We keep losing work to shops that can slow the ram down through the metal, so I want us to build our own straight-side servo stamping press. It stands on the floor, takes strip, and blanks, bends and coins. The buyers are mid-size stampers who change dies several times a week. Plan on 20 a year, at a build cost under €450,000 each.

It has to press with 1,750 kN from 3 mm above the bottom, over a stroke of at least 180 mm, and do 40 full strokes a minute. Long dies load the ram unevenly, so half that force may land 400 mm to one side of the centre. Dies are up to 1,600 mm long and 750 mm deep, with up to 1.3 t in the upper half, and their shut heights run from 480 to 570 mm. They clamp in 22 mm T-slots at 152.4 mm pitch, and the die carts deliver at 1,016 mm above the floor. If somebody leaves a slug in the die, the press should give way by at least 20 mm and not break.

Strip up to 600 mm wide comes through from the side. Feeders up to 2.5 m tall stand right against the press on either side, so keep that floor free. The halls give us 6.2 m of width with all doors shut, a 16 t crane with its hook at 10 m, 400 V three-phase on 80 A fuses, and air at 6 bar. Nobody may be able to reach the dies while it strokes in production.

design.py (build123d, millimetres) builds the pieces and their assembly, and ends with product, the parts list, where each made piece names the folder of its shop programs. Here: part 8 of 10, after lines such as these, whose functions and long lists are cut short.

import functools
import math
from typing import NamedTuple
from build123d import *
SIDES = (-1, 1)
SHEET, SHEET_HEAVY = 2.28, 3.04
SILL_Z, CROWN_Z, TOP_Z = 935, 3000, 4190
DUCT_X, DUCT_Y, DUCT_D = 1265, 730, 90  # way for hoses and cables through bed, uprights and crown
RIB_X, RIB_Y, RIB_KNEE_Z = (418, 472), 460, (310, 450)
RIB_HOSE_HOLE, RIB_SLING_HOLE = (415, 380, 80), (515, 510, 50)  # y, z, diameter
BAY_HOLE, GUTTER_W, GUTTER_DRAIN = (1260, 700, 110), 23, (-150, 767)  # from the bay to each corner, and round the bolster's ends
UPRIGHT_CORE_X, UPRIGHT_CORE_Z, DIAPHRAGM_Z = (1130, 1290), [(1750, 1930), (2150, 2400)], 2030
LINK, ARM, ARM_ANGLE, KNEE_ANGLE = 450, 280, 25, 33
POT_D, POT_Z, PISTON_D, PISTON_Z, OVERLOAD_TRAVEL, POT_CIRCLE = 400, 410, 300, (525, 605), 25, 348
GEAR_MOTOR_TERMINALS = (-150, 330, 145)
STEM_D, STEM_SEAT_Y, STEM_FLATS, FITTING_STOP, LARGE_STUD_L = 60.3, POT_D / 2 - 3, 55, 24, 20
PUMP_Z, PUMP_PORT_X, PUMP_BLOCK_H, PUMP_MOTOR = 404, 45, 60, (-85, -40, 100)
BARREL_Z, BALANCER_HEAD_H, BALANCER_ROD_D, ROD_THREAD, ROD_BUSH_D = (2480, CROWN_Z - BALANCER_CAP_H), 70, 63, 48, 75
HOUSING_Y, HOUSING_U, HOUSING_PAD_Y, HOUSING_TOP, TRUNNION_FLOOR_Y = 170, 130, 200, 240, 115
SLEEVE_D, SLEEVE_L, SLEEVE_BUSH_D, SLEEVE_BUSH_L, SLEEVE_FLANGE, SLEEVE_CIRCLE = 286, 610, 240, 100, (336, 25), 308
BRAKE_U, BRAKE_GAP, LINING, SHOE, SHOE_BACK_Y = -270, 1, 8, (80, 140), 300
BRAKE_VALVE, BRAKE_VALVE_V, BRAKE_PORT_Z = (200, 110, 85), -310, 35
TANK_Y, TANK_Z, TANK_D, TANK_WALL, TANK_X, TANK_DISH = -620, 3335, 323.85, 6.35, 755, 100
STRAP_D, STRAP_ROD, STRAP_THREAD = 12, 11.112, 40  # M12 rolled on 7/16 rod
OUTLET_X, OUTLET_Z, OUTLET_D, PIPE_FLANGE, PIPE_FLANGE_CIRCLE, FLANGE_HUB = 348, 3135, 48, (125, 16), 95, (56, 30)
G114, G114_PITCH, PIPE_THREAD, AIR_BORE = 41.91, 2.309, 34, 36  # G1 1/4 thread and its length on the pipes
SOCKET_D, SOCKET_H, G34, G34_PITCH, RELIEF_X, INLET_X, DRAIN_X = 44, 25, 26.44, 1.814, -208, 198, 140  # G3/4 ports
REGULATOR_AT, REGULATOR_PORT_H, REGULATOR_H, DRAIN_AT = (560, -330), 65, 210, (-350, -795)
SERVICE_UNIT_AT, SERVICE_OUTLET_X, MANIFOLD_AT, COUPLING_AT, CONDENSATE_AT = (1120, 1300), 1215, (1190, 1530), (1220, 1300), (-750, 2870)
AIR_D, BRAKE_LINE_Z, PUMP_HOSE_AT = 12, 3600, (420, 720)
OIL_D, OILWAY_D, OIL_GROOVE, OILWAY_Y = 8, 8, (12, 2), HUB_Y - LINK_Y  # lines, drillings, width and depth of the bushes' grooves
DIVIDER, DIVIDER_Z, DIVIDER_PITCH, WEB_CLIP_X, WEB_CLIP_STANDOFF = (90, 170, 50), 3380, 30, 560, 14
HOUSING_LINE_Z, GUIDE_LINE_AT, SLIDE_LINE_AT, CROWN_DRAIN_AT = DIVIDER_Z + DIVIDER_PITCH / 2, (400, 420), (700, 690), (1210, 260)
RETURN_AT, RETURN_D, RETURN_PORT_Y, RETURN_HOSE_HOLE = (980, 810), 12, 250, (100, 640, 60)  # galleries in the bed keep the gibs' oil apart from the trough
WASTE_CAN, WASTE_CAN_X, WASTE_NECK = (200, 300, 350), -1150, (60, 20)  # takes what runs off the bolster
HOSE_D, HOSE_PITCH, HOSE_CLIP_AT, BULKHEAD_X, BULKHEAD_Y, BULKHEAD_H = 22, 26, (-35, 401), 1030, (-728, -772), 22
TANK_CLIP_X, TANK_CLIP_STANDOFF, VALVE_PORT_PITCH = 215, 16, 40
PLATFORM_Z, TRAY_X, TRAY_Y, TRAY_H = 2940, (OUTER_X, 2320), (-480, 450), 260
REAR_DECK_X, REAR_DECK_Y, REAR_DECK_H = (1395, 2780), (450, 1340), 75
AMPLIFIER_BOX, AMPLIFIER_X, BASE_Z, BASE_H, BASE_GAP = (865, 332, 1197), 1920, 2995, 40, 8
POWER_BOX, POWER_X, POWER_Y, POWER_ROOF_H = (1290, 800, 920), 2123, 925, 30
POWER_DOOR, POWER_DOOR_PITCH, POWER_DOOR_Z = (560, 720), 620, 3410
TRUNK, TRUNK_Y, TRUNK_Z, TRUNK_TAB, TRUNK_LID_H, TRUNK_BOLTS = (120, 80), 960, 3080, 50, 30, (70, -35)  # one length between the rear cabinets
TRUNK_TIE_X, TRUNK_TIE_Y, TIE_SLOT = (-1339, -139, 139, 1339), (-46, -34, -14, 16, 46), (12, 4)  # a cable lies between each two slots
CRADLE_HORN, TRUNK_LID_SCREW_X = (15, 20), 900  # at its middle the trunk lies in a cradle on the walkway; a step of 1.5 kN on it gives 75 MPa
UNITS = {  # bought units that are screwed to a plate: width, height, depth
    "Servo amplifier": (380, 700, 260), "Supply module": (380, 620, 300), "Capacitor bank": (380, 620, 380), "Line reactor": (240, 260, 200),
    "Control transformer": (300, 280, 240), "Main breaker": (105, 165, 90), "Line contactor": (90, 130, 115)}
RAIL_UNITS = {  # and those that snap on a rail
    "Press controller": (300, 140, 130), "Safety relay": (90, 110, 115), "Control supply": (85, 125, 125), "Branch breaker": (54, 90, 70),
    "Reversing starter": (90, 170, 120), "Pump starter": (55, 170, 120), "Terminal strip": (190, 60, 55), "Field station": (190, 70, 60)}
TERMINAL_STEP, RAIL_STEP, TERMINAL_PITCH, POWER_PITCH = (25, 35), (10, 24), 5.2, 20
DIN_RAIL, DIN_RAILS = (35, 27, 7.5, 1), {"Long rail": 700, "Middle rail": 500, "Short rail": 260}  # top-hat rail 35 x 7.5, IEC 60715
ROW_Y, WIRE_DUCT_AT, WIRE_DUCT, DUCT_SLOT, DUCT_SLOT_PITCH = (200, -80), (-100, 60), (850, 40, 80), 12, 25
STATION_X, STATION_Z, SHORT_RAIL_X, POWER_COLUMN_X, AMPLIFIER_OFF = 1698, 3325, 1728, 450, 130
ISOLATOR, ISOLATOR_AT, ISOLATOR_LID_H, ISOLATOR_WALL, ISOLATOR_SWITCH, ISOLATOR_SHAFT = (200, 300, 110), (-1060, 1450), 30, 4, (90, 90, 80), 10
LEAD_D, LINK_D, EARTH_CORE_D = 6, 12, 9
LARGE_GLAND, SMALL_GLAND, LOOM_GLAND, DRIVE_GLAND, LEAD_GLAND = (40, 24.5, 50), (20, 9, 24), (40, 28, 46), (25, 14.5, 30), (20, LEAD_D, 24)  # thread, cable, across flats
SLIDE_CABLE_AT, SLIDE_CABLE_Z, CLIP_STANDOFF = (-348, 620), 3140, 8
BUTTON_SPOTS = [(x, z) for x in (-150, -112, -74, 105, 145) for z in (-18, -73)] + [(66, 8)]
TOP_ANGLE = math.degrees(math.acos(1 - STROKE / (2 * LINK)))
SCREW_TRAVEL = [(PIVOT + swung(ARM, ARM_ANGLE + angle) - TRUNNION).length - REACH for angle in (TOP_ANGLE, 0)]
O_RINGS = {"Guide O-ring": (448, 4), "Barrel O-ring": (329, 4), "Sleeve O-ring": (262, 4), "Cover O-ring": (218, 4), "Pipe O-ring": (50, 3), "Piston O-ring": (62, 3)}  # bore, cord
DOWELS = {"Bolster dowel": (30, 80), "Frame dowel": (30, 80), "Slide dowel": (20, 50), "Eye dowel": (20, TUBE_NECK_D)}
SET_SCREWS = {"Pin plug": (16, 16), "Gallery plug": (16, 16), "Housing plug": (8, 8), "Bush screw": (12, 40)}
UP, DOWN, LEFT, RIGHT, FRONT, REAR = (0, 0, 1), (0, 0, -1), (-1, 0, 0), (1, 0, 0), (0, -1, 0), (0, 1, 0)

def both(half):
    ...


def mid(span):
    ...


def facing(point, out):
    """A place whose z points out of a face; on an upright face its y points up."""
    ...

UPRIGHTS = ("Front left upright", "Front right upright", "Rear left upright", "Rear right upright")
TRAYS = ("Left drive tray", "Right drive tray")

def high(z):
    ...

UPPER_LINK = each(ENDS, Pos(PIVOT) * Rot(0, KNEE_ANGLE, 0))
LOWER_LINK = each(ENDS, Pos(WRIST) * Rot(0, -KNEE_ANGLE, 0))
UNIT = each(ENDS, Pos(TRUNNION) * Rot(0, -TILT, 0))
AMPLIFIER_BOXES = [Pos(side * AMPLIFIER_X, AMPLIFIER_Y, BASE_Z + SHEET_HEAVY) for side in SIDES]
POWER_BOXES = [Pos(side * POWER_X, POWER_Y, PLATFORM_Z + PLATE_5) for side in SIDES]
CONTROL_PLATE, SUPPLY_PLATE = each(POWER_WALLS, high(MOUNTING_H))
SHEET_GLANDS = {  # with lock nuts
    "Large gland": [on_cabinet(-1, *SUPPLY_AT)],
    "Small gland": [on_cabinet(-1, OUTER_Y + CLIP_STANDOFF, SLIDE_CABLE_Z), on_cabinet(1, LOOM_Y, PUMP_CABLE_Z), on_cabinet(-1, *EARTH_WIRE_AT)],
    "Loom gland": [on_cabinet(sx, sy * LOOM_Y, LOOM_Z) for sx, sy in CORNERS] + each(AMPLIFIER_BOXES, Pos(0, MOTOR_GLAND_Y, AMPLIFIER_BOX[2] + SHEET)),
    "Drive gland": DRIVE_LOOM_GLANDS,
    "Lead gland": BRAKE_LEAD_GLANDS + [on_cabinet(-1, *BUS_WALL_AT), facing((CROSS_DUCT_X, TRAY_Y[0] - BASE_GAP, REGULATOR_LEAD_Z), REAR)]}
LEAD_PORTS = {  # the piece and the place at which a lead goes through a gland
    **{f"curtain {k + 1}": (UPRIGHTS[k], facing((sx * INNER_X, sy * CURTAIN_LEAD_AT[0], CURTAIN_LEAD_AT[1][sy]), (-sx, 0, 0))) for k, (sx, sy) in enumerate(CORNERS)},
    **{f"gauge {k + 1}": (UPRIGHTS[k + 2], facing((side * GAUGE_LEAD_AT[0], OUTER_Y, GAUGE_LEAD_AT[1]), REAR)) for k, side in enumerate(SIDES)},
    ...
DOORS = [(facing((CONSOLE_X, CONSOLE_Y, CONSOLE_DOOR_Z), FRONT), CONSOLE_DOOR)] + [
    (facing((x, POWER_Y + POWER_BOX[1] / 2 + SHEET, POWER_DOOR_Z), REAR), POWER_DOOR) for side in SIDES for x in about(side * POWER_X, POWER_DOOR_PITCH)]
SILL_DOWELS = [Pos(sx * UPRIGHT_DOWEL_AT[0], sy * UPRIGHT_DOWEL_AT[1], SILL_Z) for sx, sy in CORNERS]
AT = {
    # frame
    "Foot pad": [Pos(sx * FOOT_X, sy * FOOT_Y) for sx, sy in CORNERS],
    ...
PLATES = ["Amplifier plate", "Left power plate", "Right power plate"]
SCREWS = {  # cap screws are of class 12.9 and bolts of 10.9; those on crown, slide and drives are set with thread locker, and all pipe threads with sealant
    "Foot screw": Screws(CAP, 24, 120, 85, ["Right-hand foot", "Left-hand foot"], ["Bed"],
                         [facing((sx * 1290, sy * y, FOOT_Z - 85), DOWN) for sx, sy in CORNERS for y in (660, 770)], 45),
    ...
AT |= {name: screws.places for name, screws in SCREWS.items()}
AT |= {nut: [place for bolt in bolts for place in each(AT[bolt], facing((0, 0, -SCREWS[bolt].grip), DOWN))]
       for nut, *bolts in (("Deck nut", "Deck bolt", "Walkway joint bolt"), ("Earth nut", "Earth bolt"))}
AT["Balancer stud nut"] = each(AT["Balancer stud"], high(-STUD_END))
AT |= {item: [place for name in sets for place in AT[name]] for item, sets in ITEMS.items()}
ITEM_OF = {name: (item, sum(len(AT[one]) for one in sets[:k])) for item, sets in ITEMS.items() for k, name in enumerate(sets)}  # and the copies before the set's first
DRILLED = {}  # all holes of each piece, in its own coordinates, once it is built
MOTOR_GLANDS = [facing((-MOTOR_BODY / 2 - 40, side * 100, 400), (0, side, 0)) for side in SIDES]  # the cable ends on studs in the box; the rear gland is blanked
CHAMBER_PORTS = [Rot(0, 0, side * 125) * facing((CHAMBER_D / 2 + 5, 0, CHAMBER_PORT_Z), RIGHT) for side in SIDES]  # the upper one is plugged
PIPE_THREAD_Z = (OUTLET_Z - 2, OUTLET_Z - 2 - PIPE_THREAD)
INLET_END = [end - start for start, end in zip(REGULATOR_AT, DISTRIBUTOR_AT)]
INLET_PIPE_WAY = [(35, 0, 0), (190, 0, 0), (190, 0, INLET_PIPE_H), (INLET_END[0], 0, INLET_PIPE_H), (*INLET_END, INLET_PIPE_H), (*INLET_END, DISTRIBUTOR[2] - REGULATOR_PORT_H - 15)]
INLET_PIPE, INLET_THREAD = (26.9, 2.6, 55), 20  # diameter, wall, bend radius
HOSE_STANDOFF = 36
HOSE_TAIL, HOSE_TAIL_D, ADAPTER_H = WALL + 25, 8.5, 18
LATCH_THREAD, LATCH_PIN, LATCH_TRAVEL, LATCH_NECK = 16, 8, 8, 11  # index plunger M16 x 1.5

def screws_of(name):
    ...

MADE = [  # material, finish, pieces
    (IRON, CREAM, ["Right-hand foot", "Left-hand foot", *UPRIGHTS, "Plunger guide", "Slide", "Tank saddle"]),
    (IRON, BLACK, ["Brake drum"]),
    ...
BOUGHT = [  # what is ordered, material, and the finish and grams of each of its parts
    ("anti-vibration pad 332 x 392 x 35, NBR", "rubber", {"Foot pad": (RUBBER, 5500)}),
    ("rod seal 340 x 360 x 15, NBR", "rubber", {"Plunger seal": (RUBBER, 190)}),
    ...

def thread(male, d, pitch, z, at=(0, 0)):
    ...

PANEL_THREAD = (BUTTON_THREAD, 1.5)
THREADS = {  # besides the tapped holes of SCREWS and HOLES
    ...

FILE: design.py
    "Pipe flange": [thread(False, G114, G114_PITCH, (0, FLANGE_HUB[1]))],
    **{f"{hand} air pipe": [thread(True, G114, G114_PITCH, PIPE_THREAD_Z, (x, TANK_Y))] for hand, x in zip(("Left", "Right"), both(OUTLET_X))},
    "Balancer regulator": [{"male": False, "d": G34, "pitch": G34_PITCH, "from": [50, 0, REGULATOR_PORT_H], "to": [32, 0, REGULATOR_PORT_H]}],
    "Air inlet pipe": [{"male": True, "d": G34, "pitch": G34_PITCH, "from": INLET_PIPE_WAY[0], "to": [INLET_PIPE_WAY[0][0] + INLET_THREAD, 0, 0]},
                       thread(True, G34, G34_PITCH, (INLET_PIPE_WAY[-1][2], INLET_PIPE_WAY[-1][2] + INLET_THREAD), INLET_END)],
    "Shutter latch body": [thread(True, LATCH_THREAD, 1.5, (0, -LATCH_NECK))],
    "Console eye bolt": [thread(True, 10, 1.5, (0, -17))],
    **{name: [thread(True, *PANEL_THREAD, (0, -11))] for name in ("Push button", "Stop button body", "Lock body")},
    **{name: [thread(False, *PANEL_THREAD, (-SHEET, -11))] for name in ("Push button contacts", "Stop button contacts")},
    "Lock nut": [thread(False, *PANEL_THREAD, (0, -6))],
}
NUTS = {"Balancer nut": ROD_THREAD, "Balancer stud nut": 20, "Strap nut": STRAP_D, "Deck nut": 12, "Earth nut": 8}


def parts_list():
    pieces = {name: {"folder": name.lower().replace(" ", "_").replace("-", "_"), "material": material, "finish": finish} for material, finish, names in MADE for name in names}
    pieces |= {name: {"bought": unit, "material": material, "finish": finish, "grams": grams} for unit, material, parts in BOUGHT for name, (finish, grams) in parts.items()}
    for name, piece in pieces.items():
        taps = [{"male": False, "d": hole.d, "pitch": hole.pitch, "from": spot(hole.place), "to": spot(hole.place * high(-hole.depth))} for hole in DRILLED.get(name, []) if hole.pitch]
        if threads := THREADS.get(name, []) + taps:
            piece["threads"] = threads
    pieces |= {ITEM_OF.get(name, [name])[0]: {"bought": f"{screws.standard} M{screws.d}x{screws.length}"} for name, screws in SCREWS.items()}
    pieces |= {name: {"bought": f"{standard}{size[0]}x{size[1]}"} for standard, sizes in (("ISO2338 ", DOWELS), ("ISO4026 M", SET_SCREWS), ("ORING ", O_RINGS)) for name, size in sizes.items()}
    return pieces | {name: {"bought": f"ISO4032 M{d}"} for name, d in NUTS.items()}


# ---------------------------------------------------------------- motion

HANDS = {"left": -1, "right": 1}


def placed(piece, name):
    return [place * piece for place in AT[name]]


def named(*names, side=0):
    """The copies of these pieces: all, or those on one side of the press."""
    return [f"{item}-{k}" for name in names for item, before in [ITEM_OF.get(name, (name, 0))] for k, place in enumerate(AT[name], before + 1) if side * place.position.X >= 0]


def place_of(copy):
    name, number = copy.rsplit("-", 1)
    return AT[name][int(number) - 1]


def belonging(copies, name):
    """The copies of a piece that go with the given copies of another."""
    found = []
    for copy in copies:
        owner, number = copy.rsplit("-", 1)
        share = len(AT[name]) / len(AT[owner])
        found += named(name)[math.floor((int(number) - 1) * share):math.ceil(int(number) * share)]
    return found


def spot(place):
    return [round(c, 4) for c in place.position]


def heading(place, way=UP):
    return tuple(round(c, 7) + 0 for c in (place * Pos(way)).position - place.position)


def joint(name, kind, on, moves, place, way=UP, **more):
    return {"name": name, "type": kind, "on": on, "moves": moves, "at": spot(place), "axis": heading(place, way), **more}


def kept(keepers):
    return keepers + belonging(keepers, "Keeper screw")


def side_bodies(hand):
    own = functools.partial(named, side=HANDS[hand])
    return {
        f"{hand} plunger": own("Plunger") + own("Link pin")[1:] + own("Pin plug")[1:2] + own("Grease nipple")[:1] + kept(own("Keeper")[4:]),
        f"{hand} knuckle": own("Triangular link", "Pivot bush", "Drive pin") + own("Link pin")[:1] + own("Pin plug")[::2] + kept(own("Keeper")[:4]),
        f"{hand} lower link": own("Lower link", "Link bush"),
        f"{hand} unit": own("Bearing housing", "Trunnion bush", "Thrust bearing housing ring", "Seal cover", "Seal cover screw", "Needle bearing", "Shaft seal", "Guide sleeve", "Sleeve bush",
                            "Sleeve screw", "Motor plate", "Motor shelf", "Motor gusset", "Motor shim", "Motor shelf bolt", "Jack screw", "Servo motor case", "Servo motor screw",
                            "Timing belt", "Brake plate", "Brake plate bolt", "Brake bracket", "Brake bracket screw", "Brake chamber", "Brake chamber screw",
                            "Brake valve", "Brake valve screw", "Housing plug", "Cover O-ring", "Sleeve O-ring", "Tube wiper", "Splash shield", "Shield screw", "Drain spout",
                            "Limit switch", "Breather") + own("Oil adapter")[1:2],
        f"{hand} push tube": own("Push tube", "Ball nut", "Ball nut screw", "Rod eye", "Eye bush", "Eye dowel"),
        f"{hand} ball screw": own("Ball screw", "Thrust bearing shaft ring", "Bearing lock nut", "Screw buffer", "Screw pulley", "Screw locking ring", "Brake drum", "Drum screw",
                                  "Pulley washer", "Pulley bolt", "Buffer cup", "Buffer washer", "Buffer bolt"),
        f"{hand} rotor": own("Servo motor shaft", "Motor pulley", "Pulley flange", "Outer flange", "Flange screw", "Motor locking ring"),
        f"{hand} adjusting screw": own("Adjusting screw", "Adjusting wheel", "Wheel key"),
        f"{hand} idler": own("Idler", "Idler bush"),
        f"{hand} overload piston": own("Overload piston", "Overload seal"),
        **{shoe.lower(): [shoe, *belonging([shoe], "Brake lining"), *belonging([shoe], "Brake chamber rod"), *belonging([shoe], "Shoe screw")] for shoe in own("Brake shoe")},
    }


def side_joints(k, hand):
    unit = f"{hand} unit"
    return [
        joint(f"{hand} pivot", "hinge", "frame", f"{hand} knuckle", UPPER_LINK[k], REAR, range=[-KNEE_ANGLE, TOP_ANGLE - KNEE_ANGLE]),
        joint(f"{hand} wrist", "hinge", f"{hand} plunger", f"{hand} lower link", LOWER_LINK[k], REAR),
        joint(f"{hand} trunnion", "hinge", "frame", unit, UNIT[k], REAR),
        joint(f"{hand} screw travel", "slide", unit, f"{hand} push tube", UNIT[k] * Pos(HOUSING_U + SLEEVE_L, 0), RIGHT, range=SCREW_TRAVEL),
        joint(f"{hand} screw", "hinge", unit, f"{hand} ball screw", UNIT[k], RIGHT),
        joint(f"{hand} motor", "hinge", unit, f"{hand} rotor", AT["Servo motor shaft"][k]),
        joint(f"{hand} adjuster", "hinge", "slide", f"{hand} adjusting screw", AT["Adjusting wheel"][k]),
        joint(f"{hand} idler", "hinge", "slide", f"{hand} idler", AT["Idler"][k]),
        joint(f"{hand} overload", "slide", "slide", f"{hand} overload piston", AT["Overload seal"][k], range=[-OVERLOAD_TRAVEL, 0],
              holds_by=named("Overload seal", "Overload cylinder", side=HANDS[hand])),  # oil holds the piston to its stop ring until the valve dumps at 153 bar; drained, it hangs by its seal
        *[joint(shoe.lower(), "slide", unit, shoe.lower(), place_of(shoe) * high(SHOE_BACK_Y), DOWN, range=[0, BRAKE_GAP]) for shoe in named("Brake shoe", side=HANDS[hand])],
    ]


DOOR_LEAVES, DOOR_SEALS = named("Console door", "Power door"), named("Console door seal", "Power door seal")
DOOR_FRAMES = named("Console shell") + belonging(named("Power door"), "Power door frame")
STOP_BUTTON_BODIES = ("frame", "frame", "pendant", "frame")
SLIDE_NIPPLES = named("Grease nipple")[2:6] + named("Grease nipple")[10:12]


def door_body(k):
    fittings = named("Console window", "Window handle", "Window handle screw") if k == 1 else [f"Earth tab-{k - 1}"]
    return [DOOR_LEAVES[k - 1], DOOR_SEALS[k - 1], f"Lock body-{k}", f"Lock nut-{k}", *belonging([f"Lock body-{k}"], "Hinge socket half"), *fittings]


def rail_under(unit):
    offsets = {rail: (place_of(rail).inverse() * place_of(unit)).position for rail in named(*DIN_RAILS)}
    return min((rail for rail, offset in offsets.items() if math.hypot(offset.Y, offset.Z) < 1), key=lambda rail: offsets[rail].length)


def paired(how, *pairs):
    """Joins each copy of the first piece of a pair to the copy of the second that it goes with."""
    return [[copy, *belonging([copy], second), how] for first, second in pairs for copy in named(first)]


# ---------------------------------------------------------------- order of assembly

def fit(copies, way=UP, travel=120):
    """Steps that bring copies in from a direction of their own."""
    steps = {}
    for copy in copies:
        steps.setdefault(heading(place_of(copy), way), []).append(copy)
    return [{"put": put, "from": source, "travel": travel} for source, put in steps.items()]


def screwed(copies, clear=5):
    screws = screws_of(copies[0].rsplit("-", 1)[0])
    return fit(copies, UP, screws.length + screws.sink + clear)


def bolted(copies, screws, way=UP, travel=60, clear=5):
    return fit(copies, way, travel) + screwed(belonging(copies, screws), clear)


def reached_in(copies, lift, *moves):
    """Steps for small pieces in tight places: off the seat, then by these moves, each a direction or a function of the piece's position."""
    return [{"put": [copy], "path": [[lift * c for c in heading(place_of(copy))], *[move(place_of(copy).position) if callable(move) else move for move in moves]]} for copy in copies]


def built(first, steps, way=UP, travel=120, *moves):
    """A group that is built aside on its first copy, and comes in from a direction of that copy, which these moves may follow."""
    name, source = f"{first[0]} group of {len(steps) + 1}", heading(place_of(first[0]), way)
    way_in = {"path": [[travel * c for c in source], *moves]} if moves else {"from": source, "travel": travel}
    return [{"group": name, "steps": [{"put": first}, *steps]}, {"put": [f"@{name}"], **way_in}]


def for_sides(steps):
    return [step for side in SIDES for step in steps(functools.partial(named, side=side))]


def point_steps(own):
    return [
        *fit(own("Overload cylinder"), UP, 360), *built(own("Overload stem"), fit(own("Stem washer"), DOWN), UP, 260),
        *built(own("Overload piston"), fit(own("Overload seal")), UP, 240),
        *bolted(own("Stop ring"), "Stop ring screw", UP, 160),
        *built(own("Adjusting screw"), fit(own("Wheel key"), RIGHT) + fit(own("Adjusting wheel"), UP, 520), UP, 160),
        *fit(own("Idler pin"), UP, 140),
        *built(own("Idler"), fit(own("Idler bush"))),
        *built(own("Point cap"), fit(own("Thrust ring"), DOWN) + fit(own("Grease nipple")[5:6]), UP, 450), *screwed(own("Point cap screw")),
    ]


def slide_steps():
    return built(named("Slide"), [
        *fit(named("Slide dowel"), DOWN), *bolted(named("Slide plate"), "Slide plate screw", DOWN), *fit(named("Liner shim")), *bolted(named("Slide liner"), "Liner screw"),
        *for_sides(point_steps),
        *bolted(named("Gear cover"), "Gear cover screw"), *fit(SLIDE_NIPPLES[:4], UP, 20),
        *bolted(named("Overload pump"), "Overload pump screw"), *fit(named("Pipe fitting")), *fit(named("Overload pipe")),
    ], UP, 1400)


def pinion_steps():
    """Until the pinion joins them, each screw is wound into its plunger alone, by its idler, and the slide is levelled: a tooth is 0.1."""
    return [*built(named("Adjusting motor case", "Adjusting motor shaft"), fit(named("Pinion key"), RIGHT) + fit(named("Adjusting pinion"), DOWN), UP, 110, (0, 1100, 0)),
            *reached_in(named("Adjusting motor screw"), 35, lambda at: (at.X, 0, 0), (0, 1100, 0))]


def balancer_steps(own):
    return built(own("Balancer head"), [
        *fit(own("Balancer rod seal")), *fit(own("Balancer bush"), DOWN),
        *built(own("Balancer rod"), built(own("Balancer piston"), [*fit(own("Piston O-ring"), DOWN), {"put": own("Guide tape"), "in_place": "wound"}])
               + fit(own("Balancer piston seal")) + fit(own("Balancer nut")[1:2]), UP, 650),
        *fit(own("Barrel O-ring")[:1], UP, 320), *fit(own("Balancer barrel"), UP, 320), *built(own("Balancer cap"), fit(own("Barrel O-ring")[1:])),
        *fit(own("Grease nipple")[6:]),
    ], UP, 1200) + fit(own("Rod washer")) + fit(own("Balancer nut")[:1]) + fit(own("Balancer nut")[2:])


def drive_keepers(own, y_side):
    return [keeper for keeper in own("Keeper")[2:4] if place_of(keeper).position.Y * y_side > 0]


def knuckle_steps(own):
    knee_pin, wrist_pin = own("Link pin")
    knee_plug, wrist_plug = own("Pin plug")[:2]
    return built(own("Plunger"), [
        *fit(own("Grease nipple")[:1]),
        *built(own("Lower link"), fit(own("Link bush"), UP, 170), UP, 320),
        *built([wrist_pin], fit([wrist_plug]), UP, 340), *bolted(own("Keeper")[4:], "Keeper screw"),
        *built(own("Triangular link"), fit(own("Pivot bush")[:1], DOWN, 170) + fit(own("Pivot bush")[1:], UP, 170), UP, 320),
        *built([knee_pin], fit([knee_plug]), UP, 340), *bolted(own("Keeper")[:2] + drive_keepers(own, -1), "Keeper screw"),
    ], UP, 1600) + fit(own("Pivot pin"), UP, 760)


def brake_steps(bracket):
    own = functools.partial(belonging, [bracket])
    return built([bracket], [
        *fit(own("Brake chamber") + own("Brake chamber rod")), *screwed(own("Brake chamber screw")),
        *built(own("Brake shoe"), fit(own("Brake lining"), DOWN), DOWN), *screwed(own("Shoe screw"), 15),
    ], UP) + screwed(own("Brake bracket screw"))


def drive_steps(own):
    inner, outer = (own("Thrust bearing housing ring", "Thrust bearing shaft ring")[k::2] for k in (0, 1))
    belts = [step for belt in own("Timing belt")[::-1] for step in fit([belt], DOWN, 220)]
    pin = own("Drive pin")
    return [
        *bolted(own("Drive bracket"), "Drive bracket bolt", LEFT, 200),
        *built(own("Bearing housing"), [
            *fit(own("Trunnion bush")), *fit(own("Housing plug")), *fit(inner, UP, 160),
            *built(own("Ball screw"), [*fit(own("Buffer cup")[:1], UP, 550), *fit(own("Screw buffer")[:1], UP, 550), *fit(own("Ball nut"), UP, 510),
                                       *fit(own("Screw buffer")[1:], DOWN), *fit(own("Buffer cup")[1:], DOWN), *bolted(own("Buffer washer"), "Buffer bolt"),
                                       *fit(own("Push tube"), UP, 510), *screwed(own("Ball nut screw"))], UP, 690),
            *fit(outer, UP, 450), *fit(own("Bearing lock nut"), DOWN, 380),
            *built(own("Seal cover"), fit(own("Needle bearing")) + fit(own("Shaft seal"), DOWN) + fit(own("Cover O-ring")), UP, 340), *screwed(own("Seal cover screw")),
            *built(own("Guide sleeve"), [step for name in ("Sleeve bush", "Tube wiper", "Sleeve O-ring", "Drain spout") for step in fit(own(name), UP, 140)], UP, 1150),
            *screwed(own("Sleeve screw")), *bolted(own("Splash shield"), "Shield screw", UP, 540), *fit(own("Limit switch", "Breather")),
            *built(own("Rod eye"), fit(own("Eye bush"), UP, 170), UP, 170), *fit(own("Eye dowel"), UP, 130),
            *bolted(own("Brake plate"), "Brake plate bolt", UP, 340), *bolted(own("Brake valve"), "Brake valve screw", clear=150),
            *built(own("Screw pulley"), bolted(own("Brake drum"), "Drum screw", UP, 110), DOWN, 310), *fit(own("Screw locking ring"), DOWN),
            *bolted(own("Pulley washer"), "Pulley bolt"),
            *[step for bracket in own("Brake bracket") for step in brake_steps(bracket)],
            *built(own("Motor shelf"), fit(own("Motor plate")) + fit(own("Motor gusset"), RIGHT, 420) + screwed(own("Jack screw"))), *screwed(own("Motor shelf bolt")),
            *fit(own("Servo motor case", "Servo motor shaft"), UP, 260), *screwed(own("Servo motor screw")),
            *built(own("Motor pulley"), fit(own("Pulley flange")), DOWN, 210), *fit(own("Motor locking ring"), DOWN), *belts,
            *bolted(own("Outer flange"), "Flange screw"), *fit(own("Motor shim"), REAR),  # the shelf's bolts are tightened once the shims are in
        ], LEFT, 1650),
        *bolted(own("Trunnion pin"), "Trunnion screw", UP, 172), *fit(own("Grease nipple")[3:5], UP, 20),
        *built(pin, fit(own("Pin plug")[2:]), UP if heading(place_of(pin[0])) == REAR else DOWN, 560), *bolted(drive_keepers(own, 1), "Keeper screw", UP, 240),
    ]


def door_steps(leaf, more=()):
    k = DOOR_LEAVES.index(leaf)
    lock = [f"Lock body-{k + 1}"]
    own = functools.partial(belonging, lock)
    fittings = [*fit(own("Hinge socket half"), RIGHT), *more, *fit(lock + own("Lock insert")), *fit(own("Lock nut"), DOWN), *fit([DOOR_SEALS[k]], DOWN)]
    return fit(own("Hinge pin half")) + built([leaf], fittings, REAR, 30, [200 * c for c in heading(place_of(leaf))])


def within(box, size, *names):
    """The copies of these pieces that a cabinet carries."""
    return [copy for copy in named(*names) if all(abs(c) < side / 2 + 5 for c, side in zip(place_of(copy).position - (box * high(size[2] / 2)).position, size))]


def gland_steps(copies):
    nuts = [copy for copy in copies if " nut-" in copy]
    return [*fit([copy for copy in copies if copy not in nuts], UP, 30), *fit(nuts, DOWN, 15)]


def wall_glands(own, part=""):
    return [copy for copy in own(*[name + part for name in SHEET_GLANDS]) if heading(place_of(copy)) != UP]


def amplifier_cabinet_steps(own, inside):
    return [
        *fit(own("Amplifier base")), *fit(inside("Tie rail")), *fit(own("Left amplifier shell", "Right amplifier shell")), *fit(own("Cross duct"), REAR, 1100),
        *fit(own("Amplifier plate"), REAR, 1150),  # the last weld; the cabinet is painted before it is filled
        *fit(inside(*DIN_RAILS), UP, 60), *reached_in(inside("DIN rail screw"), 30, lambda at: (math.copysign(40, at.X), 0, 0), (0, 400, 0)),
        *fit(inside(*UNITS), UP, 60), *screwed(inside("Unit screw")),
        *gland_steps(wall_glands(inside) + wall_glands(inside, " nut")), *fit(inside("Filter fan", "Outlet filter")),
        *built(own("Amplifier roof"), gland_steps(inside("Loom gland")[1:] + inside("Loom gland nut")[1:])), *screwed(own("Amplifier roof screw")),
    ]


def power_cabinet_steps(own, inside):
    def to_door(at):
        return min((place_of(leaf).position.X - at.X for leaf in own("Power door")), key=abs), 0, POWER_DOOR_Z - at.Z

    def through_doors(copies, lift):
        return reached_in(copies, lift, to_door, (0, POWER_BOX[1], 0))

    def through_filter(copies, lift):
        opening = place_of(inside("Outlet filter")[0])
        return reached_in(copies, lift, lambda at: tuple((opening * high(-120)).position - at), [300 * c for c in heading(opening)])

    plate, frame, hinges = own(*PLATES[1:]), own("Power door frame"), own("Hinge pin half")[-4:]
    deepest, duct_end = UNITS["Capacitor bank"][2], spot(AT["Wire duct"][0] * Pos(-WIRE_DUCT[0] / 2, 0))
    earthing = inside("Earth bar") and bolted(inside("Earth bar"), "Earth bolt") + fit(inside("Earth nut"))
    return [
        *fit(inside("Tie rail")), *fit(own("Left power shell", "Right power shell")), *(built(plate, earthing, REAR, 900) if earthing else fit(plate, REAR, 900)),
        *fit(own("Tie shelf")), *built(frame, fit(hinges) + fit(own("Earth tab")[2:], UP, 30), REAR, 950), *fit(own("Cabinet stay"), LEFT),
        *fit(own("Power roof")),  # the last weld; the cabinet is painted before it is filled
        *fit(wall_glands(inside), UP, 30), *through_doors(wall_glands(inside, " nut"), -15),
        *[{"put": [copy], "turn": {"at": duct_end, "axis": DOWN, "angle": 80}, "from": heading(Rot(0, 0, 10), REAR), "travel": 900} for copy in inside("Long rail", "Wire duct")],
        *through_doors(inside(*UNITS), deepest + 2),
        *through_doors(inside("Unit screw", "Middle rail", "Short rail", "DIN rail screw", "Wire duct screw", "Board spacer", "Load board", "Board screw", *RAIL_UNITS), deepest + 20),
        *[step for leaf, tab in zip(own("Power door"), own("Earth tab")) for step in door_steps(leaf, fit([tab], UP, 30))[1:]],
        *through_filter(inside("Lock tongue"), -15), *through_filter(inside("Tongue screw"), 20),
        *fit(inside("Filter fan", "Outlet filter")),
    ]


def platform_steps(own):
    deck, k = own("Left deck", "Right deck"), len(own("Right deck"))
    front, rear = functools.partial(within, AMPLIFIER_BOXES[k], AMPLIFIER_BOX), functools.partial(within, POWER_BOXES[k], POWER_BOX)
    return [
        *built(own(*TRAYS), [*fit(own("Tray end plate"), DOWN), *fit(own("Cabinet sill"), FRONT), *fit(own("Outrigger"), FRONT), *amplifier_cabinet_steps(own, front),
                             *bolted(own("Lead clip")[:1], "Lead clip screw", clear=40)], (SIDES[k], 0, 0)),
        *screwed(own("Tray bolt")), *reached_in(front("Field station"), 30, (SIDES[k] * 40, 0, 0), (0, 400, 0)),
        *built(deck, fit(own("Deck bearer"), DOWN) + power_cabinet_steps(own, rear), REAR, 40, (SIDES[k] * 100, 0, 0), (0, 500, 0)),
        *screwed(own("Deck bolt")), *fit(own("Deck nut")[:len(own("Deck bolt"))], UP, 22), *reached_in(own("Stay bolt"), 40, (0, 0, 600)),
    ]


def button_steps(stops, buttons, *detour):
    contacts = belonging(stops, "Stop button contacts") + belonging(buttons, "Push button contacts")
    behind = reached_in(contacts, -20, *detour) if detour else fit(contacts, DOWN, 20)
    return [*fit(stops + belonging(stops, "Stop button head")), *fit(buttons), *behind]


def tank_steps():
    def inward(at):
        return -math.copysign(70, at.X), 0, 0

    return [
        *fit(named("Tank saddle")), *reached_in(named("Saddle bolt"), 55, inward),
        *built(named("Tank shell"), fit(named("Tank end")) + fit(named("Tank socket")) + fit(named("Tank outlet"), DOWN) + fit(named("Pipe O-ring")[2:]), LEFT, 300),
        *fit(named("Tank strap"), UP, 360), *reached_in(named("Strap nut"), 60, inward, (0, -500, 0)),
        *fit(named("Relief valve", "Tank inlet", "Drain cock"), UP, 16),
        *reached_in(named("Pipe flange bolt"), 35, lambda at: (at.X - math.copysign(OUTLET_X, at.X), 0, 0), (0, -400, 0)),
        *bolted(named("Tank hose clip"), "Hose clip screw"),
        *built(named("Air inlet pipe"), fit(named("Balancer regulator"), LEFT) + fit(named("Air distributor"), DOWN)),
        *screwed(named("Regulator screw")), *screwed(named("Distributor screw")),
    ]


def console_steps():
    stops, buttons = named("Stop button body"), named("Push button")
    window = built(named("Console window"), fit(named("Window handle")) + screwed(named("Window handle screw")), DOWN)
    door = door_steps(DOOR_LEAVES[0], window)
    return [
        *built(["Stop plate-1"], button_steps(stops[:1], [])), *built(["Stop plate-2"], button_steps(stops[3:], [])), *screwed(named("Stop plate screw")),
        *fit(named("Arm wall joint", "Pendant arm"), FRONT), *screwed(named("Arm bolt")),
        *built(named("Pendant shell"), fit(named("Pendant lacing bar"), LEFT) + fit(named("Pendant roof")) + fit(named("Pendant floor"), DOWN), DOWN),
        *reached_in(named("Pendant roof screw"), 25, (60, 0, 0), (0, 200, 0)),
        *button_steps(stops[2:3], buttons[len(BUTTON_SPOTS):], (0, 0, -40), (0, 200, 0)),  # under the lacing bar
        *built(named("Console plate"), fit(named("Console bracket"), FRONT) + fit(named("Console bracket sole"), DOWN) + fit(named("Console bracket end"))),
        *screwed(named("Console plate bolt")),
        *built(named("Console shell"), [
            *fit(named("Console floor"), DOWN), *fit(named("Lacing bar"), LEFT, 700), *fit(named("Console roof")), *fit(named("Console eye bolt")),
            *door, *reached_in(["Lock tongue-1"], -15, (60, 0, 0), (0, 300, 0)), *screwed(["Tongue screw-1"]),
            *fit(["Middle rail-2"], UP, 60), *screwed([copy for copy in named("DIN rail screw") if place_of(copy).position.Z < PLATFORM_Z], 60), *fit(["Field station-4"]),
            *bolted(named("Clamp switch box"), "Switch box screw", RIGHT, clear=60), *bolted(named("Service port"), "Service port screw"),
            *bolted(named("Screen frame"), "Screen frame screw"), *fit(named("Touch panel housing", "Touch panel screen")),
            *bolted(named("Touch panel clamp"), "Touch panel screw", DOWN),
            *built(named("Button panel"), button_steps(stops[1:2], buttons[:len(BUTTON_SPOTS)])), *screwed(named("Button panel screw")),
        ], FRONT, 300), *screwed(named("Console floor bolt")), *reached_in(["Small gland-5"], 30, (-400, 0, 0)),
    ]


LEAD_GLANDS = dict(zip(LEAD_PORTS, named("Lead gland")[len(SHEET_GLANDS["Lead gland"]):]))


def lead_glands(*castings):
    return [LEAD_GLANDS[lead] for lead, (casting, place) in LEAD_PORTS.items() if casting in castings]

def assembly_order():
    rings, dowels, nuts, adapters = named("Locating ring"), named("Frame dowel"), named("Tie nut"), named("Oil adapter")
    past_upright = [lambda at: (-math.copysign(250, at.X), 0, 0), lambda at: (0, math.copysign(700, at.Y), 0)]
    past_trunk = [lambda at: (0, mid((TRUNK_Y, REAR_DECK_Y[1])) - at.Y, 0), (0, 0, 1200)]
    return [
        {"put": named("Bed")},
        *fit(nuts[::2], UP, 160), *fit(named("Right-hand foot", "Left-hand foot"), DOWN), *screwed(named("Foot screw")), *fit(named("Foot pad"), DOWN),  # the lower nuts wait in the feet
        *bolted(named("Lubrication unit"), "Lubrication unit bolt", RIGHT, 400), *fit(named("Bolster dowel")), *bolted(named("Bolster"), "Bolster screw", UP, 200),
        *bolted(named("Valve bracket"), "Valve bracket bolt"), *bolted(named("Die clamp valve"), "Clamp valve screw"),
        *bolted(named("Hose clamp"), "Hose clamp screw"),
        *fit(rings[::2] + dowels[:len(SILL_DOWELS)]), *fit(named(*UPRIGHTS)), *fit(rings[1::2]),
        *bolted(named("Gib"), "Gib screw"), *slide_steps(),
        *reached_in(named("Drip tray"), -400, *past_upright), *reached_in(named("Drip tray screw"), 400, *past_upright), *for_sides(balancer_steps),
        *built(named("Shutter bar"), [
            *fit(named("Shutter panel"), REAR), *fit(named("Shutter handle"), DOWN), *fit(named("Shutter sill", "Shutter stile"), REAR), *fit(named("Shutter tag")),
            *fit(named("Shutter rail"), DOWN), *fit(named("Guard lock case", "Guard lock bolt")),
        ], UP, 1900), *screwed(named("Rail screw")), *screwed(named("Guard lock screw")),
        *reached_in(named("Shutter lintel"), -120, (0, -200, 0)), *screwed(named("Lintel screw")), *fit(named("Shutter latch body", "Shutter latch pin")),
        *[step for copy in lead_glands("Bed", *UPRIGHTS) for step in fit([copy], UP, 90)],
        *fit(named("Pipe O-ring")[:2]),
        *[step for pipe, flange in zip(named("Left air pipe", "Right air pipe"), named("Port flange")) for step in built([pipe], fit([flange], DOWN), FRONT, 30)],
        *screwed(named("Port flange screw")), *reached_in(named("Balancer silencer"), LARGE_STUD_L + 2, (0, 0, 200)),
        *built(named("Crown"), for_sides(lambda own: [
            *built(own("Plunger guide"), fit(own("Plunger seal"), DOWN) + fit(own("Guide bush"), UP, 330) + fit(own("Bush screw")) + fit(own("Guide O-ring")), DOWN),
            *screwed(own("Guide screw"))]) + bolted(named("Spring reel"), "Reel screw"), UP, 400),
        *fit(named("Pipe flange"), DOWN),
        *fit(named("Tie rod"), UP, TOP_Z), *fit(nuts[1::2], UP, 320), *fit(named("Tie lock ring"), UP, 190), *fit(named("Lifting cap")),
        *for_sides(lambda own: screwed(own("Balancer stud")) + fit(own("Balancer stud nut"))),
        *for_sides(knuckle_steps), *pinion_steps(), *fit(adapters[:2]), *fit(named("Pivot cover", "Pivot retainer"), UP, 60),
        *screwed(named("Pivot cover screw")), *screwed(named("Pivot pin screw")), *fit(named("Oil gland", "Air gland"), UP, 20),
        *bolted(named("Oil divider"), "Divider screw"), *fit(named("Oil clip", "Air clip"), UP, 60), *screwed(named("Line clip screw")),
        *fit(lead_glands("Crown"), UP, 20), *screwed(named("Frame earth stud")), *bolted(["Lead clip-3"], "Lead clip screw"),
        *bolted(named("Isolator case"), "Isolator screw", clear=ISOLATOR[2]), *fit(named("Large gland")[1:], UP, 30), *bolted(named("Mains cleat"), "Cleat screw", clear=50),
        *for_sides(platform_steps), *bolted(named("Lead clip")[3:], "Lead clip screw"),
        *screwed(named("Bond screw")), *fit(dowels[len(SILL_DOWELS):]),
        *for_sides(drive_steps), *fit(adapters[2:4] + adapters[6:] + named("Drain adapter")[1:] + named("Gallery plug"), UP, 20),
        *reached_in(named("Drain adapter")[:1], 150, (400, 0, 0)), *reached_in(named("Waste can"), 60, (-400, 0, 0)),
        *bolted(named("Port cover"), "Port cover screw"), *bolted(named("Crown lid"), "Crown lid screw"),
        *bolted(named("Cable clip"), "Cable clip screw"), *fit(named("Bulkhead fitting", "Clamp coupling"), UP, HOSE_TAIL + 5), *fit(["Lamp socket-1", "Small gland-4"], UP, 30),
        *fit(adapters[4:6], UP, 20), *fit(named("Shutter switch"), UP, 40), *fit(named("Block socket"), UP, 30), *fit(named("Block plug"), UP, 30),
        *tank_steps(),
        *fit(named("Scale housing", "Scale head", side=-1)), *fit(named("Scale housing", "Scale head", side=1)), *screwed(named("Scale screw")),
        *bolted(named("Scale bracket"), "Scale bracket screw", LEFT), *screwed(named("Scale head screw")),
        *[step for piece, screws in (
            ("Air outlet manifold", "Manifold screw"), ("Air service unit", "Service unit screw"), ("Load gauge", "Load gauge screw"),
            ("Light curtain", "Curtain screw"), ("Rating plate", "Rating plate screw"), ("Die lamp", "Lamp screw"), ("Slide cover", "Slide cover screw"),
            ("Side cover", "Side cover screw"), ("Bed cover", "Bed cover screw"), ("Tray hatch", "Hatch screw")) for step in bolted(named(piece), screws, clear=60)],
        *fit(named("Cable trunk"), REAR, 500), *screwed(named("Trunk screw")), *reached_in(named("Trunk lid"), TRUNK_LID_H + 2, (0, 500, 0)), *screwed(named("Trunk lid screw")),
        *built(named("Walkway"), [*fit(named("Walkway rib"), DOWN, 160), *fit(named("Trunk cradle")), *fit(named("Hand rail"), UP, 160), *fit(named("Knee rail"), REAR)],
               DOWN, CRADLE_HORN[1] + 5, (0, 500, 0)), *screwed(named("Walkway bolt")),
        *reached_in(named("Walkway joint bolt"), 35, *past_trunk), *reached_in(named("Deck nut")[len(AT["Deck bolt"]):], 22, *past_trunk),
        *built(named("Rear sill"), fit(named("Sill rib"), DOWN) + fit(named("Curtain cheek"), REAR), REAR, 520), *screwed(named("Cheek screw")), *bolted(named("Rear light curtain"), "Rear curtain screw", clear=60),
        *bolted(named("Curtain guard"), "Guard screw", FRONT), *bolted(named("Cord hook"), "Hook screw"), *bolted(named("Block shelf"), "Shelf screw", FRONT),
        *built(named("Safety block"), fit(named("Block screw"), UP, 410), LEFT, 480),
        *console_steps(),
        *bolted(named("Amplifier lid"), "Amplifier lid screw", REAR, 200),
        *fit(named("Gate hinge", "Gate")), *screwed(named("Gate bolt")),
        *bolted(named("Pendant lid"), "Pendant lid screw"), *bolted(named("Console lid"), "Console lid screw", RIGHT, 450),
        *fit(named("Isolator lid", "Isolator handle")), *screwed(named("Isolator lid screw")),
    ]


# ---------------------------------------------------------------- hoses and cables

DRIVES_ON = "Crown lid-1"  # the step after which most lines are laid


def end_on(copy, mouth=Pos(), by="fitting"):
    place = place_of(copy) * mouth
    return {"on": copy, "by": by, "at": spot(place), "out": heading(place)}


def sensor_plug(copy, mouth, poles=4):
    """A field-wired M12 plug, which goes on once its lead is through the glands."""
    return end_on(copy, mouth, f"M12 {poles}") | {"fitted_in_place": True, "keyed": "label"}


def terminals(copy, side, x=0, pitch=TERMINAL_PITCH):
    """An end in the upper (1) or lower (-1) terminals of an electrical unit."""
    name = copy.rsplit("-", 1)[0]
    (width, height, depth), step = (UNITS[name], TERMINAL_STEP) if name in UNITS else (RAIL_UNITS[name], RAIL_STEP)
    return row_on(copy, facing((x, side * (height / 2 - step[0]), depth - step[1] / 2), (0, side, 0)), pitch)


def row_on(copy, mouth, pitch=TERMINAL_PITCH):
    return end_on(copy, mouth, "ferrule") | {"row": heading(place_of(copy) * mouth, RIGHT), "pitch": pitch}


def grip(copy, height, along=UP):
    return {"by": copy, "at": spot(place_of(copy) * high(height)), "along": heading(place_of(copy), along)}


def line(name, cable, start, way, end, **holds):
    return {"name": name, "ends": {"a": start, "b": end}, "holds": holds, "runs": [["a", *way, "b"]], "cables": [{**cable, "from": "a", "to": "b"}]}


def hose(name, d, bore_d, *route, **holds):
    return line(name, {"kind": f"black PU hose {d}x{bore_d}", "d": d}, *route, **holds)


def motor_cores(net, amps):
    colours = {"U": "brown", "V": "black", "W": "grey"}
    return [[f"{net} {phase}", phase, str(pin), colour, amps] for pin, (phase, colour) in enumerate(colours.items(), 1)] + [["PE", "PE", "4", "green-yellow", 0]]


def servo_cable(k, hand):
    return line(f"{hand.title()} servo cable", {"kind": "4x35 screened servo cable 1000 V", "d": LOOM_GLAND[1], "cores": motor_cores(hand, 85)},
                terminals(f"Servo amplifier-{k + 1}", 1, SIDES[k] * AMPLIFIER_OFF, POWER_PITCH), [283, "roof", 670, [SIDES[k] * 1975, -400, 4450]],
                end_on(f"Servo motor case-{k + 1}", MOTOR_GLANDS[k], "lead"),
                roof=grip(f"Loom gland-{k + 5}", 12)) | {"after": DRIVES_ON}


def adjusting_motor_cable():
    limits = [["limit feed", "C", "5", "red", 0.2], ["may raise", "A1", "6", "white", 0.2], ["may lower", "A2", "7", "violet", 0.2]]
    return line("Adjusting motor cable", {"kind": "7x1 flex cable 600 V", "d": SMALL_GLAND[1], "cores": motor_cores("adjust", 3.3) + limits},
                terminals("Reversing starter-1", -1),
                [690, [-2010, 730, 3160], [-1750, 850, 3160], "wall", 144, "outer", 312, "inner", 790, [-880, 845, SLIDE_CABLE_Z], [-450, 660, SLIDE_CABLE_Z],
                 "ledge", 1170, [-420, 630, 2700], [-540, 560, 2500], [-400, 370, 2520]],
                end_on("Adjusting motor case-1", facing(GEAR_MOTOR_TERMINALS, LEFT), "M23 8"), wall=grip("Small gland-1", 7), ledge=grip("Small gland-4", 7),
                inner=grip("Cable clip-1", CLIP_STANDOFF, RIGHT), outer=grip("Cable clip-2", CLIP_STANDOFF, RIGHT)) | {"after": "Small gland-4"}


def brake_hose(k):
    unit, side = UNIT[k // 2], SIDES[k % 2]
    outlet = facing((-side * BRAKE_VALVE[0] / 2, 0, BRAKE_PORT_Z), (-side, 0, 0))
    return hose(f"Brake hose {k + 1}", 16, 11, end_on(f"Brake valve-{k // 2 + 1}", outlet), [480, *[spot(unit * Pos(u, side * y, v)) for u, y, v in ((-265, 260, -305), (-355, 365, -215))]],
                end_on(f"Brake chamber-{k + 1}", CHAMBER_PORTS[k % 2]))


def bed_hose(k):
    rise, (rib_y, rib_z, rib_d) = -SIDES[k] * HOSE_PITCH / 2, RIB_HOSE_HOLE
    ribs = [[side * mid(RIB_X), -rib_y, rib_z + rise] for side in SIDES]
    clamp = {"by": "Hose clamp-1", "at": spot(AT["Hose clamp"][0] * Pos(0, rise, HOSE_STANDOFF)), "along": RIGHT}
    return hose(f"Bed hose {k + 1}", HOSE_D, 13, end_on("Die clamp valve-1", facing((0, -SIDES[k] * VALVE_PORT_PITCH / 2, 0), DOWN)),
                [830, [-660, -435, 355 + rise], ribs[0], [-300, -410, 360 + rise], "clamp", (1355, 1450)[k], [170, -410, 356 + rise], ribs[1], [660, -520, 285 + rise],
                 [850, -550, 135 + 2 * rise], [985, BULKHEAD_Y[k] + 80, 75 + 2 * rise]], end_on(f"Bulkhead fitting-{k + 1}", high(BULKHEAD_H)),
                clamp=clamp) | {"after": DRIVES_ON}


def in_duct(x, y, *levels):
    """Points in the holes of an upright's floor (0), diaphragm (1) and top (2)."""
    return [[x, y, (SILL_Z, DIAPHRAGM_Z, CROWN_Z)[level]] for level in levels]


def oil_line(name, side, outlet, way, **holds):
    mouth = facing((-side * DIVIDER[0] / 2, DIVIDER_PITCH * (1.5 - outlet), DIVIDER[2] / 2), (-side, 0, 0))
    way = [[side * point[0], *point[1:]] if isinstance(point, list) else point for point in way]
    return line(name, {"kind": f"black PA hose {OIL_D}x5", "d": OIL_D}, end_on("Oil divider-1", mouth), way,
                end_on(named("Oil adapter", side=side)[outlet], high(ADAPTER_H)), **holds)


def oil_lines(k, hand):
    """From the divider to one side's knuckle, drive unit, gibs and plunger."""
    side, name = SIDES[k], hand.title()
    return [
        oil_line(f"{name} knuckle oil line", side, 0, [815, [200, 430, 3500], [470, 480, 3860]]),
        oil_line(f"{name} drive oil line", side, 1, [535, "web", 860, [980, 450, HOUSING_LINE_Z], "wall", 1215, [1560, 380, 3520], [1800, 330, 3930], [1930, 190, 4000], [1975, 50, 3975]],
                 web=grip(f"Oil clip-{k + 1}", WEB_CLIP_STANDOFF, RIGHT), wall=grip(f"Oil gland-{k + 1}", 7)),
        oil_line(f"{name} gib oil line", side, 2, [910, [420, 470, 3310], [670, 660, 3190], "ledge", 1340, [660, 720, 2500], [700, 700, 2260], [810, 570, 2260]], ledge=grip(f"Oil gland-{k + 5}", 7)),
        oil_line(f"{name} plunger oil line", side, 3, [535, [330, 405, 3240], "ledge", 380, [450, 380, 2875]], ledge=grip(f"Oil gland-{k + 3}", 7)),
    ]


def oil_hoses():
    def on_tank(x, y, z=260):
        return end_on("Lubrication unit-1", Pos(x, y, z))

    return [
        line("Oil supply hose", {"kind": "black hydraulic hose 12x6", "d": 12}, on_tank(0, 60, 420),
             [4800, [1185, 150, 770], [1255, 400, 675], [1260, 560, 672], [1262, 745, 780], *in_duct(1262, 758, 0, 1, 2), [1225, 765, 3290], [1000, 752, 3345], [560, 620, 3400], [90, 520, 3385]],
             end_on("Oil divider-1", high(DIVIDER[2]))),
        hose("Oil return hose", HOSE_D, 16, end_on("Drain adapter-1", high(ADAPTER_H)),
             [3235, [1215, 280, 2560], [1235, 470, 2300], [1280, 690, 2170], *in_duct(1288, 722, 1, 0), [1288, 670, 760], [1288, 470, 715], [1268, 180, 680]], on_tank(90, 100)),
        hose("Trough drain hose", HOSE_D, 16, end_on("Drain adapter-2", high(ADAPTER_H)), [220, [-1115, GUTTER_DRAIN[0], 730]], end_on("Waste can-1", high(WASTE_CAN[2] + WASTE_NECK[1]))),
        hose("Left gib return hose", 16, 11, end_on("Drain adapter-3", high(ADAPTER_H)),
             [2620, [-1150, 190, 740], *[[x, RETURN_HOSE_HOLE[0], RETURN_HOSE_HOLE[1] - 20] for x in (-980, -mid(RIB_X), 0, mid(RIB_X), 980)]], on_tank(-75, 100)),
        hose("Right gib return hose", 16, 11, end_on("Drain adapter-4", high(ADAPTER_H)), [355, [1095, 235, 760]], on_tank(-55, 190)),
    ]


def brake_air_line(k, hand):
    side = SIDES[k]
    clips = {f"web {n}": grip(f"Air clip-{n}", WEB_CLIP_STANDOFF, RIGHT) for n in (1, 2, 3)} if side < 0 else {}
    inside = ([1300, [1205, 765, 3800], [1000, 752, 3650], [780, 560, 3610], "web 1", 580, "web 2", 580, "web 3", 860, [-980, 450, BRAKE_LINE_Z]] if side < 0 else
              [800, [1265, 640, 3800], [1260, 490, 3630]])
    return hose(f"{hand.title()} brake air line", AIR_D, 8, end_on("Air distributor-1", facing(((-32, 22, 0), (30, -25, 0))[k], DOWN)),
                [*inside, "wall", 1560, [side * 1600, 460, 3560], [side * 2250, 430, 3310], [side * 2425, 300, 3265], [side * 2435, 80, 3270]],
                end_on(f"Brake valve-{k + 1}", facing((0, -BRAKE_VALVE[1] / 2, 45), FRONT)), wall=grip(f"Air gland-{k + 1}", 7), **clips)


def air_hoses():
    def from_service_unit(x, z):
        return end_on("Air service unit-1", facing((SERVICE_UNIT_AT[0] - SERVICE_OUTLET_X - x, z, 0), DOWN))

    def behind_bulkhead(k):
        return end_on(f"Bulkhead fitting-{k + 1}", facing((0, 0, -HOSE_TAIL), DOWN))

    return [
        hose("Air main hose", HOSE_D, 13, from_service_unit(0, 22), [2990, [1235, 718, 1440], *in_duct(1243, 718, 1, 2)], end_on("Air distributor-1", facing((0, 0, 0), DOWN))),
        hose("Manifold hose", AIR_D, 8, from_service_unit(-30, -8), [530, [1185, 660, 1360], [1188, 570, 1510]], end_on("Air outlet manifold-1", facing((0, 0, 0), DOWN))),
        hose("Clamp supply hose", AIR_D, 8, from_service_unit(12, -28),
             [2495, [1235, 722, 1190], *in_duct(1240, 720, 0), [1234, 670, 760], [1230, 470, 718], [1270, 250, 810], [1275, -250, 810], [1262, -470, 700], [1235, -720, 590], [1090, -750, 470]],
             behind_bulkhead(0)),
        hose("Clamp outlet hose", AIR_D, 8, behind_bulkhead(1), [1130, [1060, -772, 600], [1235, -745, 790], *in_duct(DUCT_X, -DUCT_Y, 0), [1240, -660, 1250]],
             end_on("Clamp coupling-1", facing((0, 0, -HOSE_TAIL), DOWN))),
        hose("Overload air hose", AIR_D, 8, end_on("Air distributor-1", facing((-35, -15, 0), DOWN)),
             [1725, [1212, 730, 3700], [1150, 755, 3540], [1000, 752, 3500], [560, 740, 3400], "ledge", 1520, [430, 745, 2260], [360, 680, 1955], [230, 560, 1980]],
             end_on("Overload pump-1", facing((PUMP_MOTOR[0] - PUMP_MOTOR[2] / 2, PUMP_MOTOR[1], 115), LEFT)), ledge=grip("Air gland-3", 7)),
        *[brake_air_line(k, hand) for k, hand in enumerate(HANDS)],
        hose("Condensate hose", AIR_D, 8, behind_bulkhead(2),
             [3975, [-450, -775, 2870], [-980, *CONDENSATE_AT], [-1220, -745, 2760], *in_duct(-DUCT_X, -DUCT_Y, 1, 0), [-1285, -700, 560], [-1400, -659, 450],
              [-1415, -500, 400], [-1420, -470, 325], [-1415, -585, 318]], {"by": "open", "at": [-1410, -731, 399], "out": (0, 0.87, -0.5)}),
    ]


# ---------------------------------------------------------------- looms

CUT_LENGTHS = {  # the free lengths of each loom, in the order of its runs; dressed and ducted wires are cut to fit
    "Supply cable": [145, 120], "Mains cable": [120, 385, 755, 655, 685, 555, 301, 130, 255, 330], "Earth link": [100, 121, 121, 121, 121, 125], "Frame earth wire": [620, 302, 560, 140],
    "Bonding wire": [300], **{f"Door bond {k}": [345] for k in range(1, len(DOORS))}, "Breaker wires": [140], "Contactor wires": [114], "Branch wires": [120, 85, 87, 135, 140],
    "Feed cable": [300, 395, 340, 301, 605, 1200, 278, 1200, 820], "Reactor wires": [315], "Link wires": [315], "Discharge wires": [115],
    "Regulator lead": [365, 290, 940, 600], "Left link cable": [360, 351, 600, 1200, 278, 1200, 630, 1422, 457],
    "Right link cable": [360, 100, 683, 1422, 457], "Pump wires": [135], "Pump cable": [430, 3790], "Control loom": [85, 150, 150, 146, 147], "Left control cable": [144, 595, 1655],
    "Main control cable": [144, 910, 1200, 278, 1200, 800], "Right control cable": [630, 1655], "Left motion bus": [755, 940, 370, 445, 740], "Control fan lead": [146, 615, 555],
    "Right motion bus": [900, 1200, 278, 1200, 2310], "Supply loom": [146, 148, 85, 645],
    **{f"{hand.title()} {name}": lengths for hand in HANDS for name, lengths in (("amplifier loom", [130, 145, 315, 640, 745, 580]), ("drive loom", [570, 555, 635, 695, 600]))},
    "Front left loom": [390, 850, 775, 150, 550, 705, 135, 845, 410, 1735, 150, 490], "Front right loom": [390, 850, 775, 150, 550, 450, 1720, 25, 1635, 585, 885, 1125, 115, 46, 111, 100, 80],
    "Rear left loom": [150, 145, 100, 110, 134, 146, 727, 680, 775, 430, 465, 950, 660, 1600, 965, 300, 400, 1600, 650],
    "Rear right loom": [150, 145, 100, 110, 134, 146, 762, 680, 775, 430, 465, 445, 650, 355, 385, 625, 300, 400, 1600, 650],
    "Console loom": [440, 112, 112, 115, 335, 435, 130, 130, 120, 120, 125, 125, 120, 120, 125, 125, 145], "Service lead": [315],
}
CORE_COLOURS = ("brown", "white", "blue", "black", "grey", "pink", "violet", "orange", "red", "yellow", "green", "turquoise")
SENSOR, GAUGE, ENCODER, TRAILING = (("4x0.34 cable", LEAD_D, 0.6), ("4x0.34 screened cable", LEAD_D, 0.03), ("6x0.25 screened robot cable", LEAD_D, 0.2),
                                    ("4x0.34 robot cable", LEAD_D, 0.1))  # kind, diameter, amps
PENDANT_CABLE, CONSOLE_CABLE, LINK_CABLE = ("8x0.25 robot cable", LEAD_D, 0.1), ("9x0.5 screened cable", SMALL_GLAND[1], 1.5), ("12x0.75 screened cable", LINK_D, 4)
RIGHT_SIDE_AMPS = 9.5  # of 24 V, for both right cabinets and the console
SUPPLY_CORES = {LINK_CABLE: ("2.5 mm2", RIGHT_SIDE_AMPS), CONSOLE_CABLE: ("1.5 mm2", CONSOLE_CABLE[2])}  # hybrid cables have a thicker pair for 24 V
MAINS_CABLE, DC_CABLE, PUMP_CABLE = ("4x25 cable 600 V", LARGE_GLAND[1], 72), ("3x35 screened cable 1000 V", 24.5, 90), ("4x1.5 cable 600 V", SMALL_GLAND[1], 1.2)
MAINS_WIRE, TAP_WIRE, BRANCH_WIRE = ("25 mm2 black 600 V", 0, 72), ("6 mm2 black 600 V", 0, 12), ("1.5 mm2 black 600 V", 0, 8)
RIGHT_SIDE_WIRE, SUPPLY_WIRE, SIGNAL_WIRE, CONDUIT = ("2.5 mm2 blue", 0, RIGHT_SIDE_AMPS), ("1.5 mm2 blue", 0, 8), ("0.5 mm2 blue", 0, 0.8), "conduit 21"
PHASES, CONTROL, BUS, TORQUE_OFF, DC_LINK = ("L1", "L2", "L3"), ("+24V", "0V"), ("bus A", "bus B"), ("torque off 1", "torque off 2"), ("DC+", "DC-", "PE")
RUN_NETS = ("left hand out", "left hand back", "right hand out", "right hand back")
ALONG_TRUNK = [f"tie {k}" for k in range(1, 5)]  # from left to right


def phases(stage):
    return [f"{stage} {phase}" for phase in PHASES]


def stop_chain(*stages):
    """Both channels of the stop circuit: from the relay (0), and behind the buttons on upright (1), pendant (2), console (3) and rear upright (4)."""
    return [f"stop {channel}{stage}" for stage in stages for channel in "ab"]


def sensor_nets(name, second=None):
    """In the order of an M12 plug's pins."""
    return "+24V", second, "0V", name


def encoder_nets(name):
    return [f"{name} {net}" for net in ("5V", "return", "clock+", "clock-", "data+", "data-")]


def fork(at, along, **more):
    return {"at": list(at), "along": along, **more}


def tied(*via):
    return {"via": via, "cover": "ties"}


def core_of(cable, net, colour):
    """A core's colour, with its size if that is not the cable's, and its amps."""
    if net in CONTROL and cable in SUPPLY_CORES:
        size, amps = SUPPLY_CORES[cable]
        return f"{colour} {size}", amps
    return ("green-yellow", 0) if net == "PE" else (colour, cable[2])


def loom(name, ends, holds, runs, links, after=DRIVES_ON):
    """A harness that may branch. A link is a kind of cable or wire, two ends and the nets between them; each end's pins are taken in turn."""
    used, lengths, wires, cables = {end: [] for end in ends}, iter(CUT_LENGTHS.get(name, ())), [], []

    def pin(end, net):
        if ends[end].get("by") == "strip" and net in used[end]:  # the core goes on beyond its jacket
            return str(used[end].index(net) + 1)
        used[end].append(net)
        return str(len(used[end]))

    def measured(via, cut_to_fit=False):
        return [item for node in via[:-1] for item in ([node, 0 if cut_to_fit else next(lengths, 0)] if isinstance(node, str) else [list(node)])] + [via[-1]]

    for cable, a, b, nets in links:
        (kind, d, amps), cores = cable, []
        for net, colour in zip(nets, CORE_COLOURS):
            first = pin(a, net)
            if net:
                cores.append([net, first, pin(b, net), *core_of(cable, net, colour)])
        if d:
            cables.append({"kind": kind, "d": d, "from": a, "to": b} | ({"cores": cores} if cores else {"amps": amps}))
        else:
            wires += [[net, f"{a}.{one}", f"{b}.{other}", f"{kind.split()[0]} mm2 {colour}" if net == "PE" else kind, load] for net, one, other, colour, load in cores]
    return {"name": name, "after": after, "ends": ends, "holds": holds, "wires": wires, "cables": cables,
            "runs": [run | {"via": measured(run["via"], "cover" not in run)} if isinstance(run, dict) else measured(run) for run in runs]}


def lead(name, cable, nets, start, way, end, after=DRIVES_ON, **holds):
    via = ["a", *way, "b"]
    return loom(name, {"a": start, "b": end}, holds, [tied(*via) if len(nets) > 3 and not cable[1] else via], [(cable, "a", "b", nets)], after)


def on_plate(x, y, z, plate=CONTROL_PLATE):
    return spot(plate * Pos(x, y, z))


def ring_under(screw, way=REAR):
    return end_on(screw, facing((0, 0, 0), way), f"ring M{SCREWS[screw.rsplit('-', 1)[0]].d}") | {"row": heading(place_of(screw))}


def trunk_ties(lane, d):
    y = TRUNK_Y + mid(TRUNK_TIE_Y[lane:])
    return {name: {"tie": "Cable trunk-1", "at": [x, y, TRUNK_Z + SHEET + d / 2], "along": RIGHT} for name, x in zip(ALONG_TRUNK, TRUNK_TIE_X)}
